We supply seasonal toys to a supermarket chain that reopens every price once a year. For next summer it wants a remote-controlled spiny lobster that drives about the floor and blows mist, sold as a set with its remote, a filling bottle and a charging lead.

1. Volume is 100,000 sets a year. Aim for US$8.00 a set ex works, with room for 3 % less each following year.
2. It must read as a spiny lobster: no claws, eight legs, two long antennae, a tail fan. The legs move as it drives, and the eyes light up.
3. With everything fitted, the lobster goes into a display tray 260 mm long, 300 mm wide and 90 mm high.
4. The set weighs no more than 200 g without packing.
5. On hard floors it drives at 0.2 m/s or more, forward and back. It must be able to turn on a radius of 200 mm or less, in at least one direction.
6. It obeys the remote from 5 m away in a living room.
7. A fine mist, not a jet, comes from the head. One fill holds at least 3 ml, and the bottle holds at least 7 ml. Spilt water and drips must not reach the electrics.
8. One charge gives 20 minutes with every function on. It charges from a USB-A port and cannot run while charging.
9. Children will lift it by one leg, one antenna or the tail. Nothing may break or come off.
10. It is for children from six years, to EN 71-1 and EN IEC 62115. Loose cells may be reached only with a tool, and the screw must stay with its cover.

# The design

**What the brief loads**

I take the lobster at 0.15 kg, so 1.5 N. Three cases matter: driving, a motor stalled by a wall or a held leg, and the whole toy hanging from one leg. At 100,000 a year nearly every plastic piece is injection moulded, and the price depends on how few motors, tools and painted pieces there are.

**Rolling, with legs that only row**

Legs that really walk are the obvious idea. A crank that swings the tips 15 mm each way gives two sets of legs, stepping in turn, at most 60 mm a turn. At 250 rpm that is 0.25 m/s without slip, which leaves little margin over 0.2 m/s, and every leg must also be lifted. So two 20 mm wheels carry the toy, at π × 20 × 250 / 60 = 262 mm/s, and the legs row about 2.8 mm above the floor.

The same axle moves the legs. An eccentric with 1.4 mm throw at each end works in a fork 10 mm from a carrier's pivot, which gives 8° each way. Each carrier holds four legs. One carrier shape serves both sides when turned half round, and one leg shape serves all eight places.

**Turning with one motor**

Two motors would steer both ways, but they need a second gear train and motor bridge. The brief asks for a turn in one direction only, so the price decides for one motor and a loose tail wheel. The wheel trails 4 mm behind its swivel and 1 mm to the right. Going forward, drag holds it by a peg at 2°. In reverse it should swing to a peg at 35°, and the toy backs round on about 130 mm: the wheel stands 89 mm behind the axle, and 89 / tan 35° = 127 mm, plus 3 mm of offset.

Both drive wheels are fixed to one axle, so they scrub in a turn. I keep the tyre centres only 17 mm apart, which leaves 11.2 mm for the gearbox between them.

**A gear train 11 mm wide**

A 15 mm motor cannot lie across that box, so it lies lengthwise and drives a crown gear. The stages are 8:24, 8:32 and 8:32, or 48 to 1, in module 0.4. The motor turns at 12,000 rpm loaded.

- Running: 0.2 mN·m × 48 × 0.55 = 5.3 mN·m at the axle. Rolling at a drag of a tenth of the weight takes 1.5 mN·m, and the legs add little.
- Stalled behind a resettable fuse: 0.7 mN·m × 48 × 0.55 = 18 mN·m, or 1.8 N at the tread. That exceeds the toy's weight, so the tyres slip against a wall.
- The last mesh then carries 18 / 6.4 = 2.8 N on teeth 2.2 mm wide, about 11 MPa, which nylon takes: moist, it yields at about 40.
- A leg held in mid-swing puts 18 / 1.4 = 13 N on an eccentric, but only 1.2 N at the leg's tip. Near the ends of the swing the push rises, but little travel is left and the leg bends.

The box is acetal, which runs well on steel and hardly swells. The axle is headed steel, because the 13 N bends its flatted end.

**Legs that survive being a handle**

With the toy hanging from a leg tip, 1.5 N at 100 mm bends the neck beside the leg's eye. An oval about 5.2 by 4.7 mm there sees 13 MPa, within reach of polypropylene, which yields at about 30. The eye sits on a flatted post, and the carapace's rim, about 1 mm above the leg, stops it from lifting off.

A pivot post standing free on the belly would take that load as a cantilever 17 mm tall. A deck screwed to its top holds the other end. The same deck carries the cell and shuts it off from the moving legs. About a degree past the swing, a carrier meets a rib on the belly.

Each antenna's stalk is two cemented ABS halves, drawn into a collar on the head by an M2.5 bolt. The soft whip is held by a 9.4 mm flange behind a hexagon neck 6.6 mm across its corners. The whips sweep back, which keeps the toy inside the tray's length. The right stalk is the left one turned over, so one pair of tools makes both.

**Mist, and where the water goes**

A pump and nozzle need another drive and tend to wet the floor. A 10 mm piezo mesh disc makes mist directly for about 0.4 A. A wick feeds it from a tank behind the snout. The tank's room is 18 × 24.6 × 8.8 mm, or 3.9 ml; less 0.35 ml for the wick, it holds 3.5 ml.

The filler stands in a gutter under the lid opening, and a 4 mm pipe leads spilt water out through the belly. Drips from the disc fall into the open mouth below it or the bay behind that; both are drained and lie ahead of a bulkhead. The board sits far back, under the abdomen. A silicone plug on the lid seals the filler and snaps it shut.

**Supply, remote and wiring**

Infrared serves the price better than a radio link, and 5 m in one room suits it. The receiver looks up through a window in the back.

A 250 mAh pouch cell feeds 0.62 A with everything on. A slide switch joins the cell either to the board or to the charging jack, so the toy is off while it charges.

The remote has three keys: mist, forward and reverse. Two AAA cells would weigh about 23 g; three LR44 weigh 5.7 g, which helps the 200 g limit. The cell door has a screw held by a retaining washer.

Motor, cell, eyes, receiver and disc each have a plug on the board, no two alike, so none can be swapped. The mist wires dip below the disc, so that drops fall off them.

**What moulding asks of the shapes**

Shell skins are mostly 1.2 to 1.6 mm and drafted. The legs are cored from below. The belly, deck and legs are moulded in yellow; only the carapace, abdomen and tail fan are sprayed. The soft seals are pressed silicone and the bottle is blown LDPE. Motor, cell, disc, switch, jack, lamps, gear pins, screws and the charging lead are bought.

**Assembly and service**

The tail wheel goes on the belly first, then the finished gearbox with its wheels and eccentrics, the carriers, the legs, the board, the deck and the cell. The head is built separately with antennae, lid and tank, and four screws from below hold it. The plugs go in while the board lies open, the cell's last. The abdomen slides under the carapace, and two screws clamp it with the tail fan. For service, those two screws open the way to the board.

**Check against the brief**

1. Price: not costed, nor is the 3 % less each following year; both must be before release. One motor, infrared, shared left and right pieces and three sprayed pieces serve it.
2. Appearance: met; the legs row and the eyes light.
3. Tray: met, at up to about 243 mm long with a front leg fully forward, 261 mm across the legs at their widest and 70 mm high.
4. Mass: estimated at 145 g; a heavier sum of the pieces gives about 176 g. To be weighed.
5. Speed: met by calculation down to about 3.1 V, with 0.26 m/s at 3.7 V and 0.22 m/s at 3.3 V; the last of the charge is slower and misses 0.2 m/s, so the board must switch off at about 3.1 V. Turning radius: 130 mm by geometry; whether the lightly loaded tail wheel always swings over is to be tested.
6. Range: to be tested. Infrared needs a reasonably clear view.
7. Volumes: met, with 3.5 ml in the tank and about 8 ml in the bottle. Mist quality and drainage are to be tested.
8. Running time: 0.25 / 0.62 h = 24 minutes at nominal capacity; to be tested at that current. USB-A charging and the lockout are met.
9. Lifting: the leg's neck holds the still toy by calculation, at 13 MPa of about 30. A jerk on it, the leg's press fit, its carrier and pivot, the antenna and the tail are to be tested.
10. Safety: the tool-only door and captive screw are met; the standards are to be tested.

Some weak spots remain. The toy turns one way only, as the brief allows, and it may drift up to about 22° a metre going forward, because the near peg stands at 2°; it must move closer to 0°. The gearbox clears the floor by 1.7 mm, so carpets are out. A lean of about 1.4° brings a leg tip to the floor; if tips drag in the driving test, they must be raised. A push on a leg in mid-swing reaches the gears before any rib stops it. The toy's weight sideways at a front tip puts 1.5 × 118 / 10 = 18 N on the eccentric, more than a stall does, so the fork, axle and gears must be worked out for that before release. Running the mist disc dry needs a test.

design.py (build123d, millimetres) builds the pieces and their assembly, and ends with product, the parts list, where each made piece names the folder of its shop programs. Its other words: bodies: what moves as one, the first standing still; joins: how the copies of a body hold; joints: a tree, each at 0 in the pose drawn; holds_by: the pair that keeps a setting, or hand, or load; stops: copies that meet at the end of a range; couples: gears, screws, belts and cables; followers: pushed along until they touch; rolls: how it runs on the floor; cables: drawn only; order: each copy with the way it comes from, and how far; show: about six seconds of the product at work; along: threaded on before the wire is fixed; beside: lies by the product; pushed: stays until it is moved on; bends: pressed aside as the other moves; yearly: how many are made in a year; spec: the ratings, loads, sizes and flows of such a product; drives: what moves each axis. Part 1 of 3:

FILE: design.py
"""Remote-controlled spiny lobster with a mist sprayer, and its remote, filling bottle and charging lead."""

import math
from bisect import bisect
from functools import cache
from itertools import accumulate

from build123d import *

# X points forward from the back edge of the carapace, Y to the lobster's left.

# ---------------------------------------------------------------- general
WALL, SKIN = 1.5, 1.2  # under screw heads and at the ends of shells; of the shells themselves
DRAFT, SKIN_DRAFT, SHUT_DRAFT = 0.6, 2, 5  # on bosses and ribs, on the skin, where steel shuts on steel
SCREW_D, SCREW_L, LONG_SCREW_L, SCREW_HEAD = 2, 6, 8, 3.8  # TAPPING 2x6 and 2x8
WASHER_SCREW_L, WASHER_HEAD = 5, 7  # on the tail swivel
PILOT, PILOT_DEPTH, CLEAR, HEAD_ROOM = 1.6, 6, 2.3, 4.4
BOSS, SUNK_BOSS = 4, 6.8  # round a pilot hole, round a sunk head
PIN_D, PIN_L = 1.5, 10  # ISO 2338 dowel pin
PRESS, HUB_PRESS, KNURL_PRESS, PLAY = 0.08, 0.04, 0.03, 0.2  # on the diameter

# ---------------------------------------------------------------- carapace: rows of x, half width, crown, fullness
CARAPACE_RIM = 17
CARAPACE = ((-2, 26.5, 51.5, 2.25), (12, 29.5, 51.5, 2.15), (25, 31.5, 50.5, 2.05), (31, 31.5, 48.5, 2.1), (37, 31, 46, 2.2), (50, 29, 43.5, 2.25),
            (60, 25.5, 41, 2.35), (66, 22, 38, 2.55), (72, 18.5, 35, 2.8), (80, 13.5, 34.6, 2.8), (90, 9.5, 34.4, 3))
CARAPACE_BACK, BACK_LEAN = 1, 8  # the open back edge at the rim, and its lean
SNOUT, SNOUT_LEAN = 88, 4
OUTLET_Z, OUTLET_D = 26, 4.2
WINDOW_X, WINDOW_D, WINDOW_FLANGE, WINDOW_SEAT, WINDOW_TOP = 14, 6, 8, 49.4, 52.6
EYE_X, EYE_Y, EYE_SEAT, EYE_D, EYE_RING = 71, 6.4, 32.8, 3, 6
NECK_GROOVE = ((35, 10.5), (36.5, 15), (39.5, 19.5), (44, 23), (50, 25))  # x, y
BACK_GROOVE = ((8, 3), (7.9, 9), (7.4, 15), (6.5, 20.5), (5.3, 24.5))
GROOVE_D, GROOVE_DEPTH = 1.8, 0.3
ROSTRUM = (71.5, 33.9, 6, 3.2, 2.5)  # the ridge between the eyes: x, foot, half length, half width, rise
TUBERCLES = ((9, 9), (10, 17), (17, 6), (18, 13), (17, 20), (23, 3), (25, 10), (24, 17), (30, 13), (30, 20), (35, 21), (46, 17), (54, 17))
TUBERCLE_D, TUBERCLE_RISE = 2.6, 0.45
CHEEK = (64, 12.5, 30, 7.5, 5.5, 7)  # x, y, foot, half length, half width, rise
FRONT_SCREWS, REAR_SCREWS = (71, 14.5), (10.7, 12.8)

# ---------------------------------------------------------------- abdomen and tail fan
ABDOMEN_RIM = 26
ABDOMEN = ((-82, 14, 35, 2.3), (-78, 17.5, 42, 2.5), (-72, 19.5, 46, 2.6), (-61, 20.5, 48.5, 2.6), (-48, 21.5, 50, 2.6), (-36, 22.5, 51, 2.6),
           (-22, 23.5, 51.5, 2.6), (-10, 24, 51, 2.5), (-2, 23.6, 50.3, 2.3), (4, 23.4, 49.8, 2.18), (12, 23.4, 49.8, 2.18))
ABDOMEN_WALL, ABDOMEN_BACK, TONGUE = 1.6, -80, 9.5  # its front end lies under the carapace
PLATE_EDGES, PLATE_STEP = (-6, -23, -37, -49, -62, -73), 0.7  # where one plate ends over the next
PLATE_GROOVES = (-13, -29, -42, -54.5, -66.5)  # one across each plate but the first and the last
PLEURA = ((-2, 21.5, 4), (-11, 23, 5.5), (-25, 22.5, 6), (-39.5, 21, 6), (-53.5, 20, 6), (-68, 18.5, 4))  # x, y, how far it stands out
PLEURON_HALF, PLEURON_RISE, PLEURON_SWEEP = 5, 6.2, 112
FAN_RIM, FAN_ROOT, FAN_NOTCH, FAN_TAB, FAN_TAB_HALF = 20.5, ABDOMEN_BACK - 0.3, 19.5, 2.2, 11.5
# Lobes: x, y of the root, heading, from, to, half width, rise, fullness in plan, skew
FAN_LOBES = ((-84, 0, 180, -8, 34, 16, 14, 3.5, 0.08), (-84, 5, 146, -4, 39.5, 14.5, 10, 3.1, 0.05), (-88, 6, 104, -3, 50.5, 14, 6.5, 2.7, 0.1))
FAN_KEELS = ((-84, 0, 180, -2, 27, 8, 15.9, 1.9, -0.2), (-84, 5, 146, 3, 32, 6.5, 11.9, 1.8, -0.2), (-88, 6, 100, 8, 39, 5.5, 8.3, 1.8, -0.2))
FAN_RAYS, FAN_RAY_D, FAN_RAY_RISE = 9, 1.3, 0.25
TAIL_SCREWS = (-73, 7.5)
FAN_RIBS, FAN_RIB_T, FAN_RIB_L = ((3.4, 3), (10.5, 1.6)), 0.9, 14  # y, and width on the tab; thickness and length under the lobes

# ---------------------------------------------------------------- belly: rows of x, half width, bottom, fullness
BELLY = ((-82, 14, 15.5, 2.8), (-76, 17.8, 13.3, 3.2), (-68, 19.3, 12.6, 3.6), (-50, 20.8, 12.4, 3.6), (-36, 22, 10, 3.3), (-20, 23, 7, 3),
         (-11, 23.3, 5.2, 3), (-4, 21, 4, 3.6), (4, 17.3, 3.3, 5), (20, 17.3, 3.2, 5.5), (48, 17.3, 3.2, 5.5), (58, 20, 4.5, 3.8), (68, 18.5, 6, 3),
         (78, 14.5, 7, 2.8), (89, 11, 8, 2.6))
MOUTH, MOUTH_DEPTH, MOUTH_LEAN = 86.5, 5, 8  # the open scoop under the snout
FRONT_BOSS_FOOT = 6.5
SPONSON_HALF, SPONSON_Y, SPONSON_FOOT, SPONSON_TOP = 11, 27.5, 3.4, 7.6  # carries a leg pivot
DRAINS, DRAIN_D, BULKHEAD_X = (52, 82.9), 2.5, 43  # in the wet bay ahead of the bulkhead and in the mouth

# ---------------------------------------------------------------- deck: closes the body over the legs and carries the cell
DECK_X, DECK_T, DECK_GAP, DECK_HALF = (-15.2, 65.5), 1, 0.25, 23.2  # its half width under the abdomen
DECK_Z, DECK_NOTCH = ABDOMEN_RIM - DECK_T, (36.2, 15.5)  # x and half width of the notch for the tank
SKIRT_Y, SKIRT_FOOT, TRAY_H, TRAY_PLAY = (16, 17.2), 11.4, 5, 0.4
PIVOT_CAP, PIVOT_CAP_L = 7.6, 1.6

# ---------------------------------------------------------------- legs: rows of reach, half width, underside, top
LEG = ((1.5, 2.2, 11.4, 15.7), (5, 2.8, 11.1, 16), (8, 3.3, 8.8, 15.5), (11, 3.4, 6.6, 14), (14, 3.4, 5.8, 13.6), (17, 3.1, 7.2, 16.6),
       (21, 3, 12.8, 22.8), (27, 3.5, 21.5, 32.5), (33, 4.3, 30.5, 41.5), (36, 4.6, 34.6, 43.6), (39, 4.7, 36.2, 43.8), (46, 4.4, 36, 42.8),
       (53.5, 3.7, 35, 41.2), (56, 2.8, 35.2, 40), (58.5, 3.4, 33.8, 40.2), (68, 3.4, 30.4, 37), (80, 3.1, 24.4, 31.2), (90.5, 3, 17, 24.2),
       (93, 2.4, 15.8, 21.2), (95, 3.1, 11.8, 20.4), (99.5, 2.9, 5.6, 15.4), (102.5, 2.3, 3, 10.3), (104, 1.5, 2.8, 7.1), (104.6, 0.6, 3.7, 5.3))
LEG_WALL, LEG_CORED = 1.5, (6, 100)  # a knocked tip springs 30 mm aside and spares the carrier; cored from below between these reaches
LEG_EYE, LEG_EYE_TOP, LEG_POST, LEG_FLATS = 7.6, 16.2, 5, 3.6  # the carapace's rim keeps each leg on its post
LEG_ROOTS = ((19, 35.5), (8.5, 11.5), (-8.5, -11.5), (-19, -35.5))  # ahead of the pivot, and how far it points forward
LEG_ROOT_OUT, CARRIER_END, OVERRUN = 1.5, 8.2, 0.9  # this far past its swing a carrier's end meets a rib on the belly, which spares the axle
LEG_POSE = -5.3  # both carriers, about Z

# ---------------------------------------------------------------- antennae, each in its own plane
STALK_ROOT, STALK_TILT, STALK_SPREAD = (78.5, 11.4, 29.5), 40, 53  # its plane is tilted about X; it leaves the head this far from X
# Rows of x, y, half width, half height
STALK = ((-4.2, 0, 6.6, 6.6), (7, 0, 6.6, 6.6), (9.8, 0.4, 7.3, 6.9), (12, 1, 6.6, 6.2), (14.5, 1.7, 7.8, 7.2), (22.5, 4.8, 8.5, 7.3),
         (28, 9, 8, 7), (30.3, 12.8, 6.6, 5.8), (31.7, 16, 7.3, 6.4), (33.3, 22, 7.8, 6.6), (34, 28, 7.7, 6.5), (34.3, 33.5, 7, 6.1),
         (33.8, 37, 6.3, 6), (32.8, 40.5, 6.3, 6), (31.5, 43.5, 5.5, 5.2))
STALK_WALL, COLLAR_D, COLLAR_END, COLLAR_CHEEK = 1.4, 15.4, 7, 3  # the collar on the head that cradles its root, open above for the mould
ROOT_END, ROOT_D, ROOT_FLATS, COLLAR_FLOOR = 1.5, 2 * STALK[0][2], 11.2, 3.4  # flats on the root keep it from turning
BOLT_D, BOLT_L, BOLT_HEAD, BOLT_HOLE = 2.5, 10, (5, 2.1), 2.8  # ISO 7045, from inside the head
NUT_X, NUT_FLATS, NUT_T = 4.1, 5, 2  # ISO 4032, shut in between the halves
# Thorns: x, y, z of the foot, x, y, z of the tip, diameter at the foot
EDGE_THORNS = ((28.5, 5, 0, 36.6, 1.4, 0, 9.6), (33.5, 10, 0, 39, 6, 0, 5.4), (9.8, 5.5, 0, 10.3, 10, 0, 4.2),
               (13, 6.5, 0, 13, 12, 0, 5), (19, 9.5, 0, 18.5, 15, 0, 5.4), (28.5, 27.5, 0, 24.8, 29, 0, 5.6), (29.5, 34.5, 0, 26.5, 36.5, 0, 4.6),
               (10, -5, 0, 10, -8.4, 0, 4.8), (18, -3.5, 0, 20, -7.2, 0, 4.6), (23.5, -1, 0, 26.3, -4.9, 0, 5.6), (39, 20, 0, 42.2, 21, 0, 4.6),
               (39, 33, 0, 42.3, 35, 0, 5))
FACE_THORNS = ((10.2, -2.7, 3.2, 10.5, -3.2, 7.5, 5), (15, -1.6, 2.8, 15.4, -2.2, 7.7, 5.6), (16, 4.5, 5.2, 16.6, 5, 8.3, 5.4),
               (20.8, 0.5, 4.6, 21.4, 0.2, 7.8, 5.2), (26, 6.5, 5.6, 26.8, 6.8, 8.6, 6.2), (34.5, 19, 5, 34.9, 19.7, 7.7, 5.8), (31, 25, 4.5, 30.7, 25.6, 7.4, 5.2),
               (36, 31, 4.6, 36.3, 31.7, 7.3, 5.4))
THORN_TIP = 0.35  # of the foot
STALK_RIDGES = (((11, 0.2), (15, 1.4), (20, 3.4), (24.5, 3.2), (28.5, 4.6)), ((31, 15.5), (30.6, 19), (33.6, 23.5), (33.4, 29), (32.4, 36)))  # x, y
STALK_RIDGE_D, STALK_RIDGE_RISE = 2.4, 0.6
STALK_PEGS, PEG_D = ((15.5, 2), (33.9, 27)), 1.6
WHIP_HEADING, WHIP_ROLL = 116, 60  # the roll is one flat of its hexagon neck
# Rows of x, y, width, thickness; no thicker than TPE can be moulded
WHIP = ((0, 0, 9, 7.8), (4, 0.4, 9.6, 7.8), (16, 3.2, 10.4, 7.8), (32, 7.4, 10, 7.8), (55, 14.4, 8.8, 7.3), (77, 20.8, 7.6, 6.6), (98.5, 26.3, 6.4, 5.8),
        (123, 31, 5.3, 5), (145.5, 34, 4.5, 4.2), (164.5, 35.3, 3.8, 3.5), (187, 35, 3, 2.8))
WHIP_RING, WHIP_RING_DEPTH = 2, 0.25
WHIP_KNOB_EVERY, WHIP_KNOB_D, WHIP_KNOB_RISE = 4, 1.9, 0.4  # along its upper edge, on every fourth ring
WHIP_NECK, WHIP_NECK_L, WHIP_FLANGE, WHIP_FLANGE_L = 6.6, 2.6, 9.4, 3  # 90 Shore A

# ---------------------------------------------------------------- lid and mist unit
HINGE_X, HINGE_Z, HINGE_D, HINGE_HALF, LID_OPEN = 39.5, 41.2, 2.8, 10.8, 100  # hinge
LID = ((32, 8.2, 46.4, 3.4), (39.5, 8.5, 46.6, 3.2), (46, 10.2, 47.6, 2.8), (55, 12, 47.3, 3), (61, 13.2, 45.6, 3.2), (64, 13.5, 44.2, 3.2))
LID_TAIL = 52  # its underside rises behind the hinge, to clear the tank as it opens
# Rows of x, y, half width, crown; and the line under both horns
LID_HORN = ((56, 9.4, 1.6, 44.6), (59, 9.4, 2.6, 46.8), (62, 9.2, 2.7, 47.4), (65, 8.8, 2.3, 47.5), (68.5, 8.2, 1.6, 47.6),
            (71.5, 7.6, 0.9, 47.6), (72.4, 7.4, 0.4, 47.2))
HORN_UNDERSIDE = ((63.8, 43), (72.4, 46.4))
LID_WARTS = ((42, 3.5, 2.8), (48, 3.4, 3.2), (56, 6.3, 4.6))  # x, y, diameter
LID_OPENING = ((31.4, 4), (32.2, 6.5), (34, 9), (39.5, 9.4), (46, 10.6), (53.5, 12), (56, 10), (57, 6))  # x, half width
TANK_X, TANK_HALF, TANK_FOOT, TANK_TOP, TANK_WALL = (37.2, 58), 13.7, 22.2, 32.2, 1.4  # 3.5 ml
SEAM_W, SEAM_H, SEAM_GAP = 0.6, 0.5, 0.05  # the tongue on the tank's rim, cemented all round in the cover's groove
GUTTER_BACK, GUTTER_FLOOR, GUTTER_TOP, GUTTER_WALL = 30.3, TANK_TOP + SKIN, 37.2, 1.2  # under the whole lid opening
SPILL_AT, SPILL_D, SPILL_FOOT = (61.5, -7.3), 4, 7.6  # the pipe from the gutter to a hole in the belly
TANK_SCREWS, CRADLE_BACK, CRADLE_Y = (44, 16.6), HINGE_X - 2.9, HINGE_HALF - 0.9
FILLER_X, FILLER_D, FILLER_TOP, FILLER_MOUTH, FILLER_NECK = 50.5, 7, 42.4, 8.2, 10  # its throat is wider than the bottle's spout
PLUG_D, PLUG_BEAD, PLUG_L, PLUG_FLANGE = 7.5, 7.8, 3.4, (9.2, 1.6)  # the bead snaps under the throat
PLUG_STUD, STAKE_D, STAKE_T = 3.4, 4.8, 0.6  # the plug is heat-staked to the lid
DISC_D, DISC_T, RING_D, RING_BORE, RING_T, RING_SQUEEZE = 10, 0.6, 11.6, 6, 2.4, 0.35  # 10 mm mesh disc, 4 mm behind the snout's face
SEAT_X, SEAT_D, SEAT_T, WICK_D, WICK_SQUEEZE, WICK_TUBE = 82, 11.8, 2.2, 5, 0.4, 7.4  # the ring's seat at the end of the wick's tube
CLAMP_D, CLAMP_T, CLAMP_ARM, CLAMP_LEAN, CLAMP_HOOK, DISC_LEADS = 13.6, 1.1, 4, 3, 0.4, 25  # the leads leave this far round from the bottom

# ---------------------------------------------------------------- drive: 48 to 1, all
AXLE_X, WHEEL_D, AXLE_D, AXLE_POINT = 27, 20, 2, 0.3
AXLE_Z, AXLE_FLAT, GEAR_SEAT, AXLE_COLLAR = WHEEL_D / 2, 0.6, 2.3, (3.4, 0.8)  # the flats lie this far from the axis; diameter and length of the collar
LEAD_IN, PIN_BORE, PIN_SEAT, PIN_GRIP = 0.3, PIN_D + 0.1, PIN_D + 0.02, PIN_D - 0.02  # in the gears, the right half and the left half
MODULE, PINION, CROWN, SPUR, SHIFT, BACKLASH = 0.4, 8, 24, 32, 0.4, 0.08  # the backlash comes off the wheels
CENTRES, SPUR_RISE, CROWN_RISE = MODULE * (PINION + SPUR) / 2, 25, 20
SPUR_AT = (AXLE_X - CENTRES * math.cos(math.radians(SPUR_RISE)), AXLE_Z + CENTRES * math.sin(math.radians(SPUR_RISE)))
CROWN_AT = (SPUR_AT[0] - CENTRES * math.cos(math.radians(CROWN_RISE)), SPUR_AT[1] + CENTRES * math.sin(math.radians(CROWN_RISE)))
RATIO = CROWN / PINION * (SPUR / PINION) ** 2
GEAR_HALF, END_PLAY, AXLE_GEAR_Z = 3.45, 0.15, (-0.9, 1.3)  # the gears' ends; the face of the axle's gear
CROWN_TEETH, CROWN_TIPS, CROWN_ROOT, CROWN_PLAY = (4.7, 5.1, 5.5), (1.35, 1.35, 1.45), 2.3, 0.05  # radii; tips and root from the motor's axis
MOTOR_D, MOTOR_FLATS, MOTOR_L, MOTOR_SHAFT, MOTOR_BOSS, MOTOR_HATCH = 10, 8, 15, 1, 4, 6.4  # size M20
PINION_BORE = 0.95
MOTOR_FRONT, PINION_X = CROWN_AT[0] - 8.6, (CROWN_AT[0] - 7, CROWN_AT[0] - 4)
BOX_HALF, BOX_ROOM, BOX_WALL, BOX_TOP, BOX_ROUND = 5.6, 4.3, 1.2, 23.8, 8.3
BOX_BACK = MOTOR_FRONT - MOTOR_L - 0.1 - BOX_WALL
BOX_SCREWS, BOX_PEGS, BOX_PEG_D = ((31.8, 20.3), (6.4, 8.6)), ((-9, 22.5), (21.5, 22.3)), 1.1
BOX_EAR_T, BOX_EAR_HALF = 2.4, 4
BOX_EARS = ((39, 13), (-17.5, BOX_TOP - BOX_EAR_T - 0.1))  # x, and the height of the boss under each
WHEEL_Y, RIM_D, TREADS = (5.9, 10.6), 16, 20
TYRE_W, TYRE_STRETCH, RIM_RIDGE = 4, 0.6, 0.5  # a ridge on the rim keeps the tyre on
ECCENTRIC_Y, ECCENTRIC_D, ECCENTRIC_W, THROW = 13, 7, 3.2, 1.4
FORK_ARM, FORK_PIN, FORK_HALF, FORK_ROOT = 10, 2.5, 4.92, 5.6
PIVOT_Y, PIVOT_D, CARRIER_FOOT, CARRIER_TOP, CARRIER_HUB, HUB_TOP = ECCENTRIC_Y + FORK_ARM, 5.2, 8.2, 10.8, 8.2, DECK_Z - PIVOT_CAP_L - PLAY
SWING = math.degrees(math.asin(THROW / FORK_ARM))
CRANK_POSE = math.degrees(math.acos(FORK_ARM * math.sin(math.radians(LEG_POSE)) / THROW))  # the left eccentric, up from +X
AXLE_HALF = ECCENTRIC_Y + ECCENTRIC_W / 2
# The tail wheel trails a little to the right of its swivel, between two pegs. Going forward it stays by the near peg, and the toy runs straight.
# In reverse its drag and the legs' sway swing it on to the far peg, where its soft tread grips enough to turn the toy, always the same way.
SWIVEL_X, SWIVEL_D, TRAIL, CASTOR_Y, CASTOR_D, SWIVEL_SEAT, SWIVEL_TOP = -59, 4, 4, -1, 10, 11.9, 18
SWIVEL_NEAR, SWIVEL_FAR, STOP_R, STOP_D, LUG_W = -2, 35, 7.5, 2.6, 3.2

# ---------------------------------------------------------------- electrics
BOARD_X, BOARD_L, BOARD_W, BOARD_T, BOARD_Z = -37.5, 32, 34, 1.2, 19.5
BOARD_SCREWS, BOARD_RESTS = ((-12.5, 10), (12.5, -10)), ((-12.5, -10), (12.5, 10))  # from the board's middle
SWITCH_AT = -10
SWITCH_BODY, SWITCH_LEVER, SWITCH_TRAVEL, SWITCH_PINS = (8.5, 3.7, 3.5), (2, 1.5, 5), 2, (-2.5, 0, 2.5)  # slide switch SS12D00
JACK_AT, JACK_BODY, JACK_L, JACK_PITCH, BARREL_D = 5, 5.5, 9.5, 4, 2.5
CELL, CELL_X, CELL_LEADS, TAPE_T = (20, 32, 5), -3.5, -12.5, 1  # pouch cell 502030, lying across
RECEIVER = (5, 5, 3)
BOARD_HOLE, SWITCH_HOLE, JACK_HOLE, CONTACT_HOLE = 2.2, 0.9, 1.1, 1.5
WIRE_D, WIRE_HOLE, WIRE_BEND = 0.8, 0.8, 3.5
# Plug series: pitch, from the end pins to the ends, from the pins to both sides, height of the socket and with its plug, hole
SERIES = {"JST PH": (2, 1.95, (-2.8, 1.7), 6, 8, 0.75), "JST ZH": (1.5, 1.5, (-2.2, 1.3), 4.5, 5.6, 0.73), "Molex PicoBlade": (1.25, 1.5, (-1.15, 2.05), 4.2, 5.7, 0.5)}
SOCKET_Y, SOCKET_WALL = 13.6, 0.45
# No two are alike, so each plug fits one socket only: series, poles, place of pin 1
SOCKETS = {"Cell": ("JST PH", 2, (-6, -SOCKET_Y)), "Motor": ("JST ZH", 2, (3, -SOCKET_Y)), "Eye": ("JST ZH", 4, (-7.5, SOCKET_Y)),
           "Receiver": ("JST ZH", 3, (1.2, SOCKET_Y)), "Mist": ("Molex PicoBlade", 2, (9, SOCKET_Y))}
LAMP_H, EMITTER_H, LAMP_PITCH, LAMP_LEADS = 5.2, 8.6, 2.54, 2.5

REMOTE_AT, REMOTE_HEADING = (36, -162), 3
REMOTE_X, REMOTE_HALF, REMOTE_SEAM, REMOTE_TOP, REMOTE_SKEW, REMOTE_BELLY = (-28, 28), 21, 9, 26, -0.08, 12.5
KEYS_X, KEY_ANGLES, KEY_R, KEY_TRAVEL = -3, (0, 120, 240), 6.8, 0.7
KEY = ((2.6, 2.3), (7.2, 3), (7.2, 4.2), (11.2, 0.2))  # half of the arrow, from the middle of the three
KEY_FOOT, KEY_FLANGE, KEY_TOP, MAT_T = 19, 1, (26.6, 25), 0.8
PILL_D, PILL_T = 3, 0.5  # conductive pill, moulded in under each key
EAR_AT, MOUSE_EYE, EYE_GROOVE, LAMP_HOLE_X, NOSTRIL_X = (12, 11), (21, 7), (4.4, 0.8), 16, 23.5
NOSE_X, NOSE_D = 22.6, 5  # flange of the 5 mm emitter
LR44_D, LR44_T, LR44_COUNT = 11.6, 5.4, 3
BAY_X, BAY_HALF, BAY_WALL, BAY_ROOF = 0, (6.1, 9.9), 1.2, 13.4  # cell bay
CELLS_Z, DOOR_T = 7.3, 1.3
DOOR_SEAT, DOOR_BOSS, KEEPER = 1.8, 3, (1.9, 4.5, 0.5)  # the screw's seat, the boss's top, and the washer that keeps the screw in the door
DOOR_SCREW_X, REMOTE_SCREWS, REMOTE_BOSS_TOP, REMOTE_REST_X = 11.5, (-5, 15.2), 11, -14
PAD_BOARD, PAD_BOARD_T = ((-16.5, 8), (-12, 12), (12, 12), (20.5, 6)), 1  # x, half width
PAD_BOARD_Z, EMITTER_PADS = BAY_ROOF + BAY_WALL, (18.3, 4.2)
CONTACT_T, CONTACT_W, CONTACT_TAIL, CONTACT_BEND_R = 0.15, 5, 1.2, 0.6
CONTACT_FOLD_Z, CONTACT_NOSE_Z, CONTACT_NOSE, CONTACT_TIP = 2.6, 9.6, 35, 1.2  # heights of its fold and nose; the turn and the length past the nose
CONTACT_PRELOAD = 1.3  # so that three cells of the least height, 5.0, are still pressed with 1 N
POLE_MARK, POLE_STROKE, POLE_DEPTH, POLE_Y = 4, 1, 0.3, 5  # + and - in the bay's roof
BOTTLE_AT, BOTTLE_WALL, BOTTLE_NECK, BOTTLE_TOP, BOTTLE_PITCH = (81, -138), 0.6, 11.6, 40, 3
BOTTLE_D, BOTTLE_SHOULDER, BOTTLE_RING = 20, 27, 15
LIP_D, LIP_L, LIP_BEAD, NOZZLE_SKIRT = 9.6, 3, 0.3, 2.8  # the nozzle snaps over the outside of the lip, which the mould forms
USB_AT, USB_HEADING = (128, -101), 42
USB_SHELL, USB_CASE, USB_NECK = (12, 12, 4.5), (30, 19, 8), (42, 9)  # USB-A shell 12 x 4.5
BARREL_AT, BARREL_HEADING, LEAD_D, TIE_AT = (-9, -21), -14, 1.6, (17, -26)  # from the housing's mouth
LEAD = ((42, 0, 4), (48, -3, 3), (49, -12, 2.6), (40, -21, 2.6), (28, -25, 3), (17, -25.6, 4), (5, -17.5, 2.6), (-7, -12, 1), (-9, -15, 1), (5, -19.6, 1),
        (17, -25.2, 2.3), (29, -19, 1), (38, -9, 1), (45, -11, 1), (47, -17, 1), (50, -25, 1), (41, -32, 1), (28, -29, 1.2), (17, -26.9, 2.6), (10, -25.7, 3))

# ---------------------------------------------------------------- sculpting


def polar(radius, angle):
    return radius * math.cos(math.radians(angle)), radius * math.sin(math.radians(angle))


def both(*places):
    """Each (x, y, ...) and its twin on the other side."""
    return [(x, side * y, *rest) for x, y, *rest in places for side in (1, -1)]


def even(rows, step, measured=1):
    """Rows at even steps of their first sizes, on curves that pass through the given ones and never overshoot."""
    steps = [math.dist(a[:measured], b[:measured]) for a, b in zip(rows, rows[1:])]
    rates = [[(v - u) / h for u, v in zip(a, b)] for a, b, h in zip(rows, rows[1:], steps)]
    slopes = [rates[0], *([2 * p * q / (p + q) if p * q > 0 else 0 for p, q in zip(a, b)] for a, b in zip(rates, rates[1:])), rates[-1]]
    run, count, out = [0, *accumulate(steps)], round(sum(steps) / step), []
    for i in range(count + 1):
        k = min(bisect(run, run[-1] * i / count), len(steps)) - 1
        t, h = (run[-1] * i / count - run[k]) / steps[k], steps[k]
        out.append([(1 + 2 * t) * (1 - t) ** 2 * a + t * (1 - t) ** 2 * h * p + t * t * (3 - 2 * t) * b + t * t * (t - 1) * h * q
                    for a, b, p, q in zip(rows[k], rows[k + 1], slopes[k], slopes[k + 1])])
    return out


def arch(x, half, rim, crown, n, y=0.0):
    """A half section across X, from the rim's level to the crown's. n: 2 an ellipse, 4 nearly square. It leans in from the rim for draft."""
    rise = crown - rim
    lean = min(math.tan(math.radians(SKIN_DRAFT)) * abs(rise), half / 2)
    turns = [k * math.pi / 200 for k in range(201)]
    heights = [abs(math.sin(t)) ** (2 / n) if 0 < k < 200 else 0 for k, t in enumerate(turns)]
    fine = [Vector(x, y + (half - lean * h) * math.copysign(abs(math.cos(t)) ** (2 / n), math.cos(t)), rim + rise * h) for t, h in zip(turns, heights)]
    run = [0, *accumulate((b - a).length for a, b in zip(fine, fine[1:]))]
    spots = [(bisect(run, run[-1] * k / 10) - 1, run[-1] * k / 10) for k in range(1, 10)]
    points = [fine[0], *(fine[i] + (fine[i + 1] - fine[i]) * ((s - run[i]) / (run[i + 1] - run[i])) for i, s in spots), fine[-1]]
    ways = [Vector(0, -lean, way * rise).normalized() * (run[-1] / 10) for way in (1, -1)]
    return Wire([Edge.make_spline(points, ways, parameters=list(range(11)), scale=False), Edge.make_line(fine[-1], fine[0])])


def oval(x, y, half, z0, z1):
    """A closed section across X."""
    points = [(x, y + half * s, (z0 + z1) / 2 - (z1 - z0) / 2 * c) for c, s in (polar(1, 45 * k) for k in range(8))]
    return Wire([Edge.make_spline(points, periodic=True, parameters=list(range(9)))])


@cache
def hull(rows, rim, wall=0.0, step=3.0):
    """A smooth half body along X through rows (x, half width, crown, n), a little past its rim. With wall: the room inside it."""
    rows, way = even(rows, step, 3), math.copysign(1, rows[0][2] - rim)
    sections = []
    for k, (x, half, crown, n) in enumerate(rows):
        a, b = rows[max(k - 2, 0)], rows[min(k + 2, len(rows) - 1)]
        across, up = (wall * min(math.hypot(1, (b[i] - a[i]) / (b[0] - a[0])), 1.5) for i in (1, 2))
        sections.append(arch(x, half - across, rim - way * (0.3 + wall / 3), crown - way * up, n))
    return Solid.make_loft(sections)


def leaf(x0, x1, half, rise, rim=0.0, n=2.2, full=2.4, skew=0.0):
    """A half egg along X with round ends; full: 2 an ellipse in plan, more is blunter; skew makes the far end the wider."""
    turns = [math.pi * (0.02 + 0.96 * k / 12) for k in range(13)]
    rows = [(-math.cos(t), (1 - abs(math.cos(t)) ** full) ** (1 / full)) for t in turns]
    return Solid.make_loft([arch((x0 + x1 + (x1 - x0) * u) / 2, half * f * (1 + skew * u), rim, rim + rise * f, n) for u, f in rows])


def along(path):
    """A frame at each point (x, y, ...) of a flat path, X the way it runs."""
    pairs = [(path[max(k - 1, 0)], path[min(k + 1, len(path) - 1)]) for k in range(len(path))]
    return [Location((p[0], p[1], 0), (0, 0, math.degrees(math.atan2(b[1] - a[1], b[0] - a[0])))) for p, (a, b) in zip(path, pairs)]


def cone(start, end, d0, d1):
    """A round piece from one point to another, d0 across at the first and d1 at the second."""
    way = Vector(end) - Vector(start)
    plane = Plane(start, z_dir=way)
    return Solid.make_cylinder(d0 / 2, way.length, plane) if d0 == d1 else Solid.make_cone(d0 / 2, d1 / 2, way.length, plane)


def post(x, y, z0, z1, d, draft=None):
    """An upright pin or hole, d across at z0, that narrows toward z1 by the draft (negative: it widens)."""
    return cone((x, y, z0), (x, y, z1), d, d - 2 * abs(z1 - z0) * math.tan(math.radians(DRAFT if draft is None else draft)))


def block(x0, x1, y0, y1, z0, z1, draft=None, r=0.0):
    """A rectangular pad or pocket, of these sizes at z0, that narrows toward z1 by the draft; r rounds its corners."""
    less = abs(z1 - z0) * math.tan(math.radians(DRAFT if draft is None else draft))
    wires = [Wire.make_polygon([(x0 + e, y0 + e, z), (x1 - e, y0 + e, z), (x1 - e, y1 - e, z), (x0 + e, y1 - e, z)]) for z, e in ((z0, 0), (z1, less))]
    if r:
        wires = [Face(w).fillet_2d(r - e, w.vertices()).outer_wire() for w, e in zip(wires, (0, less))]
    return Solid.make_loft(wires, ruled=True)


def prism(points, z0, z1):
    """An outline (x, y) drawn straight from z0 to z1."""
    return Solid.extrude(Face(Wire.make_polygon([(x, y, z0) for x, y in points])), (0, 0, z1 - z0))


def across(points, y0, y1):
    """A side outline (x, z) drawn straight from y0 to y1."""
    return Solid.extrude(Face(Wire.make_polygon([(x, y0, z) for x, z in points])), (0, y1 - y0, 0))


def turned(points):
    """A profile (r, z) turned about Z."""
    return Solid.revolve(Face(Wire.make_polygon([(r, 0, z) for r, z in points])), 360, Axis.Z)


def ball(x, y, z, d):
    return Solid.make_sphere(d / 2, Plane((x, y, z), z_dir=(1, 0, 0)))


def skin_z(solid, x, y):
    """The height of a body's top over a point."""
    return max(p.Z for p, _ in solid.find_intersection_points(Axis((x, y, 0), (0, 0, 1))))


def over_skin(solid, x, y, out):
    """The point this far out from a body's top, square to it; and the way out."""
    spot, normal = max(solid.find_intersection_points(Axis((x, y, 0), (0, 0, 1))), key=lambda hit: hit[0].Z)
    return spot + normal * out, normal


def strand(solid, points, d, outs):
    """A round cord along a body's top over these points (x, y), its middle so far out at each: a rib to add, or a groove to cut."""
    line = Edge.make_spline([over_skin(solid, x, y, out)[0] for (x, y), out in zip(points, outs)])
    return Solid.sweep(Face(Wire.make_circle(d / 2, Plane(line @ 0, x_dir=(line % 0).cross(Vector(0, 0, 1)), z_dir=line % 0))), line)


def groove(solid, points):
    return strand(solid, points, GROOVE_D, [GROOVE_D / 2 - GROOVE_DEPTH] * len(points))


def ridge(solid, points, d, rise):
    """It sinks into the skin at both ends."""
    return strand(solid, points, d, [-d / 2 - 0.1, *[rise - d / 2] * (len(points) - 2), -d / 2 - 0.1])


def rod(x0, x1, d0, d1=None):
    """A round piece along X."""
    return cone((x0, 0, 0), (x1, 0, 0), d0, d1 or d0)


def leaning(x, z, lean, way):
    """All that lies ahead of (way 1) or behind (-1) a plane through (x, z) whose top leans forward by this angle."""
    run = 60 * math.tan(math.radians(lean))
    return across([(x - run, z - 60), (x + run, z + 60), (x + way * 150, z + 60), (x + way * 150, z - 60)], -80, 80)


def under(z):
    return Solid.make_box(500, 500, 100, Plane((-250, -250, z - 100)))


def over(z):
    return Solid.make_box(500, 500, 100, Plane((-250, -250, z)))


def pilot(x, y, z, way, depth=PILOT_DEPTH):
    """The hole for a tapping screw that enters at z and goes up (1) or down (-1)."""
    return post(x, y, z - way, z + way * depth, PILOT + 0.04, 0.8)


def sunk_head(x, y, seat):
    """The well for a screw's head, from below up to its seat."""
    return post(x, y, seat, -1, HEAD_ROOM, -0.8)


def mirrored(half):
    """A whole outline from its half (x, y)."""
    return [*half, *((x, -y) for x, y in reversed(half))]


# ---------------------------------------------------------------- the lobster's shells

# The right antenna is the left one turned over
STALK_PLACES = [Location(root, (tilt, 0, STALK_SPREAD)) for root, tilt in zip(both(STALK_ROOT), (STALK_TILT, 180 - STALK_TILT))]
STALK_HEADING = math.degrees(math.atan(math.tan(math.radians(STALK_SPREAD)) * math.cos(math.radians(STALK_TILT))))  # seen from above


def carapace_hull(wall=0.0):
    return hull(CARAPACE, CARAPACE_RIM, wall)


def upright(place):
    """The same axis X, with Y level."""
    axis = (place * Pos(1)).position - place.position
    return Plane(place.position, x_dir=axis, z_dir=Vector(0, 0, 1) - axis * axis.Z).location


def root_flats(more=0.0):
    """What is taken from an antenna's root for its four flats. On either side of the head, one pair stands upright."""
    roll = (STALK_PLACES[0].inverse() * upright(STALK_PLACES[0])).orientation.X
    flat = block(ROOT_END - 1, COLLAR_END + 0.3, ROOT_FLATS / 2 + more, ROOT_D, -ROOT_D / 2, ROOT_D / 2, 0)
    return [Rot(side * roll + turn, 0, 0) * flat for side in (1, -1) for turn in (0, 180)]


def over_bolt(place, half, foot):
    """All that lies over an antenna's bolt ahead of its head, seen from above."""
    head = (place * Pos(ROOT_END - COLLAR_FLOOR)).position
    return Location(head, (0, 0, math.copysign(STALK_HEADING, head.Y))) * block(0, 9, -half, half, foot, 12, -DRAFT)


def collar_room(place):
    """The cradle for an antenna's root and the hole for its bolt, both open upward."""
    end, half, wide, floor, frame = COLLAR_END + 0.2, ROOT_FLATS / 2 + 0.06, COLLAR_D / 2 + 0.5, ROOT_END - COLLAR_FLOOR, upright(place)
    low, lean = math.sqrt((ROOT_D / 2 + 0.1) ** 2 - half ** 2), math.tan(math.radians(1))
    cheeks = [(half, -low), (half + (low + COLLAR_D) * lean, COLLAR_D)]
    between = Face(Wire.make_polygon([*((ROOT_END, y, z) for y, z in cheeks), *((ROOT_END, -y, z) for y, z in cheeks[::-1])]))
    return [place * rod(ROOT_END, end, ROOT_D + 0.1).cut(*root_flats(0.05)), place * rod(floor - 1, ROOT_END + 1, BOLT_HOLE),
            frame * Solid.extrude(between, (end - ROOT_END, 0, 0)), frame * block(ROOT_END, end, -wide, wide, COLLAR_CHEEK, COLLAR_D, 0),
            over_bolt(place, BOLT_HOLE / 2, 0) & frame * block(floor - 1, ROOT_END + 1, -9, 9, 0, COLLAR_D, 0)]


def collar_pads(less=0.0):
    """What the antennae's collars take from the room in the head; a channel between them lets the mist unit in."""
    floor, half = ROOT_END - COLLAR_FLOOR + less, CLAMP_D / 2 + 0.2 + less
    channel = [Pos(0, 0, OUTLET_Z) * rod(EYE_X - 10, SNOUT + 9, 2 * half), block(EYE_X - 10, SNOUT + 9, -half, half, OUTLET_Z, 0, -DRAFT)]
    return [(place * rod(floor, COLLAR_END + 4, 2 * COLLAR_D)).cut(*channel) for place in STALK_PLACES]


def mist_outlet():
    return cone((SNOUT - 3, 0, OUTLET_Z), (SNOUT + 30, 0, OUTLET_Z), OUTLET_D, OUTLET_D + 1)


def eye_seats():
    """The hole for each lamp, and the room for its flange."""
    return [hole for x, y in both((EYE_X, EYE_Y)) for hole in (post(x, y, EYE_SEAT - 1, 50, EYE_D + 0.1, 0), post(x, y, EYE_SEAT, EYE_SEAT - 3, EYE_D + 1, -DRAFT))]


def lid_opening():
    low, high = (Wire.make_polygon([(x + (x - 45) * grow / 13, y + math.copysign(grow, y), z) for x, y in mirrored(LID_OPENING)]) for z, grow in ((36, 0), (52, 0.25)))
    return Solid.make_loft([low, high], ruled=True)


@cache
def make_carapace():
    skin, roof = carapace_hull(), CARAPACE[0][2]
    # Screw bosses: x, y, foot, depth of the pilot hole
    bosses = both((*FRONT_SCREWS, CARAPACE_RIM, PILOT_DEPTH + 1), (*REAR_SCREWS, ABDOMEN_RIM, PILOT_DEPTH), (*TANK_SCREWS, GUTTER_FLOOR, PILOT_DEPTH - 0.7))
    with BuildPart() as carapace:
        add(skin)
        add([ball(x, y, skin_z(skin, x, y) - (TUBERCLE_D / 2 - TUBERCLE_RISE) * math.hypot(1, y / 20), TUBERCLE_D) for x, y in both(*TUBERCLES)])
        x, y, foot, length, half, rise = CHEEK
        add([Pos(x, side * y, foot) * leaf(-length, length, half, rise, full=2) for side in (1, -1)])
        x, foot, length, half, rise = ROSTRUM
        add(Pos(x, 0, foot) * leaf(-length, length, half, rise))
        add([post(x, y, EYE_SEAT, EYE_SEAT + 2.6, EYE_RING + 1, 25) for x, y in both((EYE_X, EYE_Y))])
        add(post(WINDOW_X, 0, WINDOW_SEAT, roof + 0.3, WINDOW_FLANGE + 2, 30))
        add([groove(skin, [(x, side * y) for x, y in NECK_GROOVE]) for side in (1, -1)], mode=Mode.SUBTRACT)  # between head and thorax
        add(groove(skin, mirrored(BACK_GROOVE[::-1])), mode=Mode.SUBTRACT)
        add([under(CARAPACE_RIM), leaning(SNOUT, CARAPACE_RIM, -SNOUT_LEAN, 1), leaning(CARAPACE_BACK, CARAPACE_RIM, BACK_LEAN, -1)], mode=Mode.SUBTRACT)
        add([place * rod(COLLAR_END, -5, COLLAR_D) for place in STALK_PLACES])
        with BuildPart(mode=Mode.SUBTRACT):  # the room, less what hangs from its roof
            add(carapace_hull(SKIN))
            add(leaning(SNOUT - WALL, CARAPACE_RIM, -SNOUT_LEAN, 1), mode=Mode.SUBTRACT)
            add([post(x, y, z if z > CARAPACE_RIM else z - 1, roof + 2, BOSS, -DRAFT) for x, y, z, _ in bosses], mode=Mode.SUBTRACT)
            add([post(x, y, EYE_SEAT, roof, EYE_RING - 0.6, -DRAFT) for x, y in both((EYE_X, EYE_Y))], mode=Mode.SUBTRACT)
            add(post(WINDOW_X, 0, WINDOW_SEAT, roof + 2, WINDOW_FLANGE + 1.5, -SHUT_DRAFT), mode=Mode.SUBTRACT)
            add(collar_pads(), mode=Mode.SUBTRACT)
        add([pilot(x, y, z, 1, depth) for x, y, z, depth in bosses], mode=Mode.SUBTRACT)
        add(eye_seats(), mode=Mode.SUBTRACT)
        add(cone(*both((HINGE_X, HINGE_HALF + 0.4, HINGE_Z)), HINGE_D + 0.5, HINGE_D + 0.5), mode=Mode.SUBTRACT)  # closes the lid's cradles
        add([post(WINDOW_X, 0, WINDOW_SEAT - 1, roof + 2, WINDOW_D + 0.1, 0), lid_opening(), mist_outlet()], mode=Mode.SUBTRACT)
        for place in STALK_PLACES:
            for room in collar_room(place):
                add(room, mode=Mode.SUBTRACT)
    return carapace.part


def abdomen_hull(wall=0.0):
    return hull(ABDOMEN, ABDOMEN_RIM, wall)


def plates():
    """The abdomen's plates: each starts sunk under the one ahead, and rolls down at its own back edge."""
    rows, edges = even(ABDOMEN, 0.2), (ABDOMEN[-1][0] - 1.5, *PLATE_EDGES, ABDOMEN[0][0] + 0.8)
    for k, (front, back) in enumerate(zip(edges, edges[1:])):
        span = front - back
        sunk = ((back - 0.8, 1.7), (back + 0.2, 0.35), (back + span * 0.22, 0), (back + span * 0.55, 0.05), (front, 1), (front + 1.5, 1.2))
        sections = []
        for x, part in even([(x, part * PLATE_STEP) for x, part in sunk], (span + 4) / 11, 2):
            _, half, crown, n = min(rows, key=lambda row: abs(row[0] - x))
            sections.append(arch(x, half - part, ABDOMEN_RIM - 0.3 - 0.2 * (k % 2), crown - part, n))
        yield Solid.make_loft(sections)


@cache
def make_abdomen():
    shells = list(plates())
    with BuildPart() as abdomen:
        add(shells)
        for shell, x in zip(shells[1:], PLATE_GROOVES):
            add(groove(shell, [(x, shell.bounding_box().max.Y * 0.94 * polar(1, 18 * k)[1]) for k in range(-4, 5)]), mode=Mode.SUBTRACT)
        add([Location((x, y, ABDOMEN_RIM - 0.7), (0, 0, math.copysign(PLEURON_SWEEP, y))) * leaf(-out - 3, out, PLEURON_HALF, PLEURON_RISE, full=1.7, skew=-0.15)
             for x, y, out in both(*PLEURA)])  # the pointed side plates
        add([under(ABDOMEN_RIM), leaning(ABDOMEN_BACK, ABDOMEN_RIM, SKIN_DRAFT, -1), leaning(TONGUE, ABDOMEN_RIM, -SHUT_DRAFT, 1)], mode=Mode.SUBTRACT)
        with BuildPart(mode=Mode.SUBTRACT):
            add(abdomen_hull(ABDOMEN_WALL))
            add(leaning(ABDOMEN_BACK + WALL, ABDOMEN_RIM, SKIN_DRAFT, -1), mode=Mode.SUBTRACT)
            add([post(x, y, FAN_RIM, 50, BOSS + 0.2, -DRAFT) for x, y in both(TAIL_SCREWS)], mode=Mode.SUBTRACT)
        add([post(x, y, FAN_RIM + FAN_TAB, ABDOMEN_RIM + 1, BOSS, -DRAFT) for x, y in both(TAIL_SCREWS)])  # these clamp the fan's tab
        add([pilot(x, y, FAN_RIM + FAN_TAB, 1) for x, y in both(TAIL_SCREWS)], mode=Mode.SUBTRACT)
    return abdomen.part


def fan_places(lobes):
    """The place and the sizes of the middle lobe and of each pair."""
    return [(Location((x, side * y, FAN_RIM), (0, 0, side * heading)), *sizes) for x, y, heading, *sizes in lobes for side in ((1, -1) if y else (1,))]


def fan_lobes(lobes, wall=0.0, past=0.2):
    """A little past the rim. With wall: the rooms under them."""
    return [place * leaf(x0 + wall, x1 - wall, half - wall, rise - wall + past + k / 10, -past - k / 10, full=full, skew=skew)
            for k, (place, x0, x1, half, rise, full, skew) in enumerate(fan_places(lobes))]


def fan_rays():
    """The fine ribs that spread over the outer half of each lobe."""
    for lobe, (place, x0, x1, half, *_) in zip(fan_lobes(FAN_LOBES), fan_places(FAN_LOBES)):
        for k in range(FAN_RAYS):
            aside = 2 * k / (FAN_RAYS - 1) - 1
            reach = 0.96 - 0.1 * aside ** 2
            line = [(x0 + (x1 - x0) * (0.52 + (reach - 0.52) * t / 5), aside * half * (0.5 + 0.04 * t)) for t in range(6)]
            yield ridge(lobe, [tuple((place * Pos(x, y)).position)[:2] for x, y in line], FAN_RAY_D, FAN_RAY_RISE)


def fan_notch(wall=0.0):
    """The room that the abdomen's end takes from the fan."""
    return block(FAN_ROOT - wall, FAN_ROOT + 30, -FAN_NOTCH - wall, FAN_NOTCH + wall, FAN_RIM - 3, FAN_RIM + 20, -1)


@cache
def make_tail_fan():
    with BuildPart() as fan:
        add(fan_lobes(FAN_LOBES))
        add(fan_lobes(FAN_KEELS, past=-2))
        add(list(fan_rays()))
        add([under(FAN_RIM), fan_notch()], mode=Mode.SUBTRACT)
        with BuildPart(mode=Mode.SUBTRACT):
            add(fan_lobes(FAN_LOBES, SKIN))
            add(fan_lobes(FAN_KEELS, WALL, past=-2))
            add(fan_notch(WALL), mode=Mode.SUBTRACT)
            add([block(FAN_ROOT - FAN_RIB_L, FAN_ROOT, side * y - FAN_RIB_T / 2, side * y + FAN_RIB_T / 2, FAN_RIM - 1, FAN_RIM + 16, -DRAFT)
                 for y, _ in FAN_RIBS for side in (1, -1)], mode=Mode.SUBTRACT)
        add(block(FAN_ROOT - 1, TAIL_SCREWS[0] + 3.5, -FAN_TAB_HALF, FAN_TAB_HALF, FAN_RIM, FAN_RIM + FAN_TAB, SKIN_DRAFT))  # tab
        add([block(FAN_ROOT - 0.9, TAIL_SCREWS[0] + 3, side * y - wide / 2, side * y + wide / 2, FAN_RIM + FAN_TAB, ABDOMEN_RIM - 0.3)
             for y, wide in FAN_RIBS for side in (1, -1)])
        add([post(x, y, FAN_RIM - 1, FAN_RIM + 3, CLEAR, 0) for x, y in both(TAIL_SCREWS)], mode=Mode.SUBTRACT)
    return fan.part


def belly_hull(wall=0.0):
    return hull(BELLY, ABDOMEN_RIM, wall)


def belly_seats():
    """x, y, and the height at which the head of each shell screw bears."""
    return both((*FRONT_SCREWS, CARAPACE_RIM - WALL), (*REAR_SCREWS, DECK_Z - WALL), (*TAIL_SCREWS, FAN_RIM - 1.2))


def fork_notch(side, less=0.0):
    """Where a leg carrier's fork passes the belly's wall."""
    half = SPONSON_HALF + 0.2 - less
    return block(AXLE_X - half, AXLE_X + half, side * 37 - 24, side * 37 + 24, SPONSON_TOP, ABDOMEN_RIM + 1, -SHUT_DRAFT)


def above_belly():
    """What is taken from its rim: the steps down to the deck and to the carapace, the notch for the fan's tab and those for the leg carriers."""
    back, front = DECK_X
    step = across([(back - 0.4, ABDOMEN_RIM + 1), (back - 0.2, DECK_Z), (front, DECK_Z), (front + 0.8, CARAPACE_RIM),
                   (150, CARAPACE_RIM), (150, ABDOMEN_RIM + 1)], -60, 60)
    tab = block(ABDOMEN_BACK - 30, TAIL_SCREWS[0], -FAN_TAB_HALF - 0.3, FAN_TAB_HALF + 0.3, FAN_RIM, ABDOMEN_RIM + 1, -SHUT_DRAFT)
    return [step, tab, fork_notch(1), fork_notch(-1)]


def sponson(wall=0.0):
    """The tray across the belly that carries both leg pivots. With wall: its room."""
    return block(AXLE_X - SPONSON_HALF + wall, AXLE_X + SPONSON_HALF - wall, wall - SPONSON_Y, SPONSON_Y - wall,
                 SPONSON_TOP + wall, SPONSON_FOOT + wall * 0.85, 2, 8 - wall)


def pivot_wells():
    return [post(x, y, DECK_Z - PILOT_DEPTH - WALL, -1, 2.2, -DRAFT) for x, y in both((AXLE_X, PIVOT_Y))]


def carrier_stops():
    """The ribs that the ends of the leg carriers meet."""
    end = (Rot(0, 0, -SWING - OVERRUN) * Pos(LEG_ROOTS[0][0], LEG_ROOT_OUT)).position
    face = PIVOT_Y + end.Y - CARRIER_END / 2 + (ABDOMEN_RIM - CARRIER_TOP) * math.tan(math.radians(DRAFT))
    return [block(x - 1, x + 1, -face, face, ABDOMEN_RIM, CARRIER_FOOT) for x in (AXLE_X - end.X, AXLE_X + end.X)]


def swivel_stops():
    """Where the two pegs stand that the tail fork's lug meets."""
    aside = math.degrees(math.asin((STOP_D + LUG_W) / 2 / STOP_R))
    return [(SWIVEL_X + x, y) for x, y in (polar(STOP_R, SWIVEL_FAR + aside), polar(STOP_R, SWIVEL_NEAR - aside))]

@cache
def make_belly():
    board_posts = [(BOARD_X + x, y) for x, y in BOARD_SCREWS + BOARD_RESTS]
    with BuildPart() as belly:
        add(belly_hull())
        add([sponson(), *carrier_stops(), *(post(x, y, CARAPACE_RIM + 0.5, FRONT_BOSS_FOOT, SUNK_BOSS + 0.8) for x, y in both(FRONT_SCREWS))])
        add([post(SWIVEL_X, 0, SWIVEL_SEAT + 1.5, SWIVEL_SEAT, 8, SHUT_DRAFT), *(post(x, y, SWIVEL_SEAT + 1.5, CASTOR_D + 0.4, STOP_D, 0) for x, y in swivel_stops())])
        add([over(ABDOMEN_RIM), leaning(ABDOMEN_BACK, ABDOMEN_RIM, -SKIN_DRAFT, -1), leaning(MOUTH, CARAPACE_RIM, MOUTH_LEAN, 1)], mode=Mode.SUBTRACT)
        with BuildPart(mode=Mode.SUBTRACT):  # the room, less what stands on its floor
            add([belly_hull(SKIN), sponson(WALL)])
            add(leaning(ABDOMEN_BACK + WALL, ABDOMEN_RIM, -SKIN_DRAFT, -1), mode=Mode.SUBTRACT)
            add(block(MOUTH - MOUTH_DEPTH - WALL, MOUTH - MOUTH_DEPTH, -20, 20, 0, CARAPACE_RIM + 1), mode=Mode.SUBTRACT)  # back of the mouth
            add(block(BULKHEAD_X, BULKHEAD_X + 0.9, -20, 20, CARAPACE_RIM, 0, -DRAFT), mode=Mode.SUBTRACT)
            add([post(x, y, DECK_Z + 0.5, 0, SUNK_BOSS - 0.2, -DRAFT) for x, y in both(REAR_SCREWS)], mode=Mode.SUBTRACT)
            add([post(x, y, z, 0, SUNK_BOSS, -DRAFT) for x, y, z in both((*FRONT_SCREWS, CARAPACE_RIM + 1), (*TAIL_SCREWS, FAN_RIM))], mode=Mode.SUBTRACT)
            add([post(x, 0, z, 0, BOSS + 0.1, -DRAFT) for x, z in BOX_EARS] + [post(x, y, BOARD_Z, 0, BOSS, -DRAFT) for x, y in board_posts], mode=Mode.SUBTRACT)
            add(post(SWIVEL_X, 0, SWIVEL_TOP - PLAY, 0, SUNK_BOSS, -DRAFT), mode=Mode.SUBTRACT)
        add(above_belly(), mode=Mode.SUBTRACT)
        for x, y in both((AXLE_X, PIVOT_Y)):
            add([post(x, y, SPONSON_FOOT + 0.5, CARRIER_FOOT, PIVOT_D + 2), post(x, y, CARRIER_FOOT, DECK_Z, PIVOT_D)])  # the deck holds its top
        add([sunk_head(*seat) for seat in belly_seats()] + pivot_wells(), mode=Mode.SUBTRACT)
        add([post(x, y, z - 1, z + 3, CLEAR, 0) for x, y, z in belly_seats()], mode=Mode.SUBTRACT)
        add([pilot(x, y, DECK_Z, -1) for x, y in both((AXLE_X, PIVOT_Y))] + [pilot(x, 0, z, -1, PILOT_DEPTH + 0.5) for x, z in BOX_EARS], mode=Mode.SUBTRACT)
        add([pilot(BOARD_X + x, y, BOARD_Z, -1) for x, y in BOARD_SCREWS], mode=Mode.SUBTRACT)
        switch, jack = BOARD_X + SWITCH_AT, BOARD_X + JACK_AT
        add([block(AXLE_X - 9.2, AXLE_X + 9.2, -WHEEL_Y[1] - 0.6, WHEEL_Y[1] + 0.6, 0, SPONSON_TOP + 1, -SHUT_DRAFT * 0.2, 1),  # wheels and gearbox
             block(switch - 1.3, switch + 1.3, -2.6, 2.6, 9, 15, -1), post(jack, 0, 5, 15, JACK_BODY + 0.5, 0),
             *(post(x, 0, 0, 12, DRAIN_D, 0) for x in DRAINS), post(*SPILL_AT, 0, 9, SPILL_D + 0.5, 0),
             post(SWIVEL_X, 0, SWIVEL_TOP, SWIVEL_SEAT - 1, SWIVEL_D + PLAY, -DRAFT)], mode=Mode.SUBTRACT)
    return belly.part


def cell_tray(more, z0, z1, draft):
    x, y = (size / 2 + TRAY_PLAY + more for size in CELL[:2])
    return block(CELL_X - x, CELL_X + x, -y, y, z0, z1, draft, 1 + more)


@cache
def make_deck():
    """Lies on the belly's rim and reaches out to the carapace. Its caps take the tops of the leg pivots, and its skirts fill the notches over the forks."""
    (back, front), (notch, half), top = DECK_X, DECK_NOTCH, ABDOMEN_RIM
    edge = CARAPACE_BACK + (top - CARAPACE_RIM) * math.tan(math.radians(BACK_LEAN))
    pivot_top = PIVOT_D - 2 * (DECK_Z - PIVOT_CAP_L - CARRIER_FOOT) * math.tan(math.radians(DRAFT))
    with BuildPart() as deck:
        add(block(edge, front, -40, 40, DECK_Z, top, 0) & carapace_hull(SKIN + DECK_GAP))
        add(block(back, edge + 1, -DECK_HALF, DECK_HALF, DECK_Z, top, 0))
        add(block(notch, front + 9, -half, half, DECK_Z - 1, top + 1, 0, 2), mode=Mode.SUBTRACT)
        for side in (1, -1):
            y0, y1 = sorted(side * y for y in SKIRT_Y)
            add(block(0, front, y0, y1, DECK_Z, SKIRT_FOOT) & fork_notch(side, PLAY))
        add([post(x, y, DECK_Z, DECK_Z - PIVOT_CAP_L, PIVOT_CAP) for x, y in both((AXLE_X, PIVOT_Y))])
        for x, y in both((AXLE_X, PIVOT_Y)):
            add([post(x, y, DECK_Z - PIVOT_CAP_L, DECK_Z, pivot_top + 0.1), Pos(x, y) * lead_in(pivot_top + 0.1, DECK_Z - PIVOT_CAP_L, 1)], mode=Mode.SUBTRACT)
        add(cell_tray(DECK_T + 0.1, top, top + TRAY_H, DRAFT))
        add(cell_tray(0, top, top + TRAY_H + 1, -DRAFT), mode=Mode.SUBTRACT)
        add(block(back - 1, CELL_X, CELL_LEADS - 2, CELL_LEADS + 2, top + 1.5, top + TRAY_H + 1, -SHUT_DRAFT), mode=Mode.SUBTRACT)  # the cell's leads
        add([post(x, y, DECK_Z - 1, top + 1, CLEAR, 0) for x, y in both((AXLE_X, PIVOT_Y), REAR_SCREWS)], mode=Mode.SUBTRACT)
    return deck.part


def lid_hull(wall=0.0):
    return hull(LID, HINGE_Z, wall, 2)


def horn_foot(x):
    (x0, z0), (x1, z1) = HORN_UNDERSIDE
    return z0 + (x - x0) * (z1 - z0) / (x1 - x0)


def under_horns():
    front = HORN_UNDERSIDE[0][0]
    return across([(front, HINGE_Z - 1), *((x, horn_foot(x)) for x in (front, front + 10)), (front + 11, HINGE_Z - 1)], -30, 30)


@cache
def make_lid(staked=True):
    """Not staked, its stud is longer by what makes the head."""
    skin, foot = lid_hull(), FILLER_TOP - PLUG_L
    with BuildPart() as lid:
        add(skin)
        add([ball(x, y, skin_z(skin, x, y) - d / 4, d) for x, y, d in both(*LID_WARTS)])
        add([under(HINGE_Z), leaning(HINGE_X - HINGE_D / 2 + 0.05, HINGE_Z, LID_TAIL - 90, -1), leaning(HORN_UNDERSIDE[0][0], HINGE_Z, 0, 1)], mode=Mode.SUBTRACT)
        add([Solid.make_loft([arch(x, half, max(horn_foot(x), HINGE_Z + 1) - 0.3, crown, 2.2, side * y) for x, y, half, crown in LID_HORN]).cut(under_horns())
             for side in (1, -1)])
        with BuildPart(mode=Mode.SUBTRACT):
            add(lid_hull(WALL))
            add([leaning(HINGE_X + HINGE_D / 2 + 0.2, HINGE_Z, SKIN_DRAFT, -1), leaning(HORN_UNDERSIDE[0][0] - WALL, HINGE_Z, -SKIN_DRAFT, 1)], mode=Mode.SUBTRACT)
            add(post(FILLER_X, 0, FILLER_TOP + PLUG_FLANGE[1], 50, PLUG_STUD + 3, -DRAFT), mode=Mode.SUBTRACT)  # seat of the plug
        add(cone((HINGE_X, -HINGE_HALF, HINGE_Z), (HINGE_X, HINGE_HALF, HINGE_Z), HINGE_D, HINGE_D))
        add(post(FILLER_X, 0, FILLER_TOP + 2, foot if staked else foot - STAKE_T * (STAKE_D / PLUG_STUD) ** 2, PLUG_STUD + 0.1))
        if staked:
            add(post(FILLER_X, 0, foot, foot - STAKE_T, STAKE_D, 0))
    return lid.part


@cache
def make_receiver_window():
    r, top = WINDOW_D / 2, WINDOW_TOP - WINDOW_SEAT
    with BuildPart() as window:
        with BuildSketch(Plane.XZ):
            with BuildLine():
                Polyline((0, top - 2), (r - 1.3, top - 2), (r - 1.2, -1.2), (WINDOW_FLANGE / 2, -1.2), (WINDOW_FLANGE / 2, 0), (r, 0), (r, top - 1.1))
                RadiusArc((r, top - 1.1), (0, top), -(r * r + 1.1 ** 2) / 2.2)
                Line((0, top), (0, top - 2))
            make_face()
        revolve(axis=Axis.Z)
    return window.part


# ---------------------------------------------------------------- legs and antennae


def leg_rows():
    return even(LEG, 2.2, 4)


def leg_channel(wall=LEG_WALL):
    """What is cored from under a leg."""
    rows, sections = even(LEG, 4, 4), []
    for (xa, _, _, za), (x, half, z0, z1), (xb, _, _, zb) in zip(rows, rows[1:], rows[2:]):
        if LEG_CORED[0] < x < LEG_CORED[1]:
            steep = math.hypot(1, (zb - za) / (xb - xa))
            sections.append((x, max(half - wall + 0.2, 1.1), z0 - 3, z1 - wall * steep - 0.3))
    ends = [(x + way, half / 2, z0, z0 + 1) for (x, half, z0, _), way in ((sections[0], -1), (sections[-1], 1))]
    return Solid.make_loft([arch(x, half, z0, z1, 3) for x, half, z0, z1 in (ends[0], *sections, ends[1])])
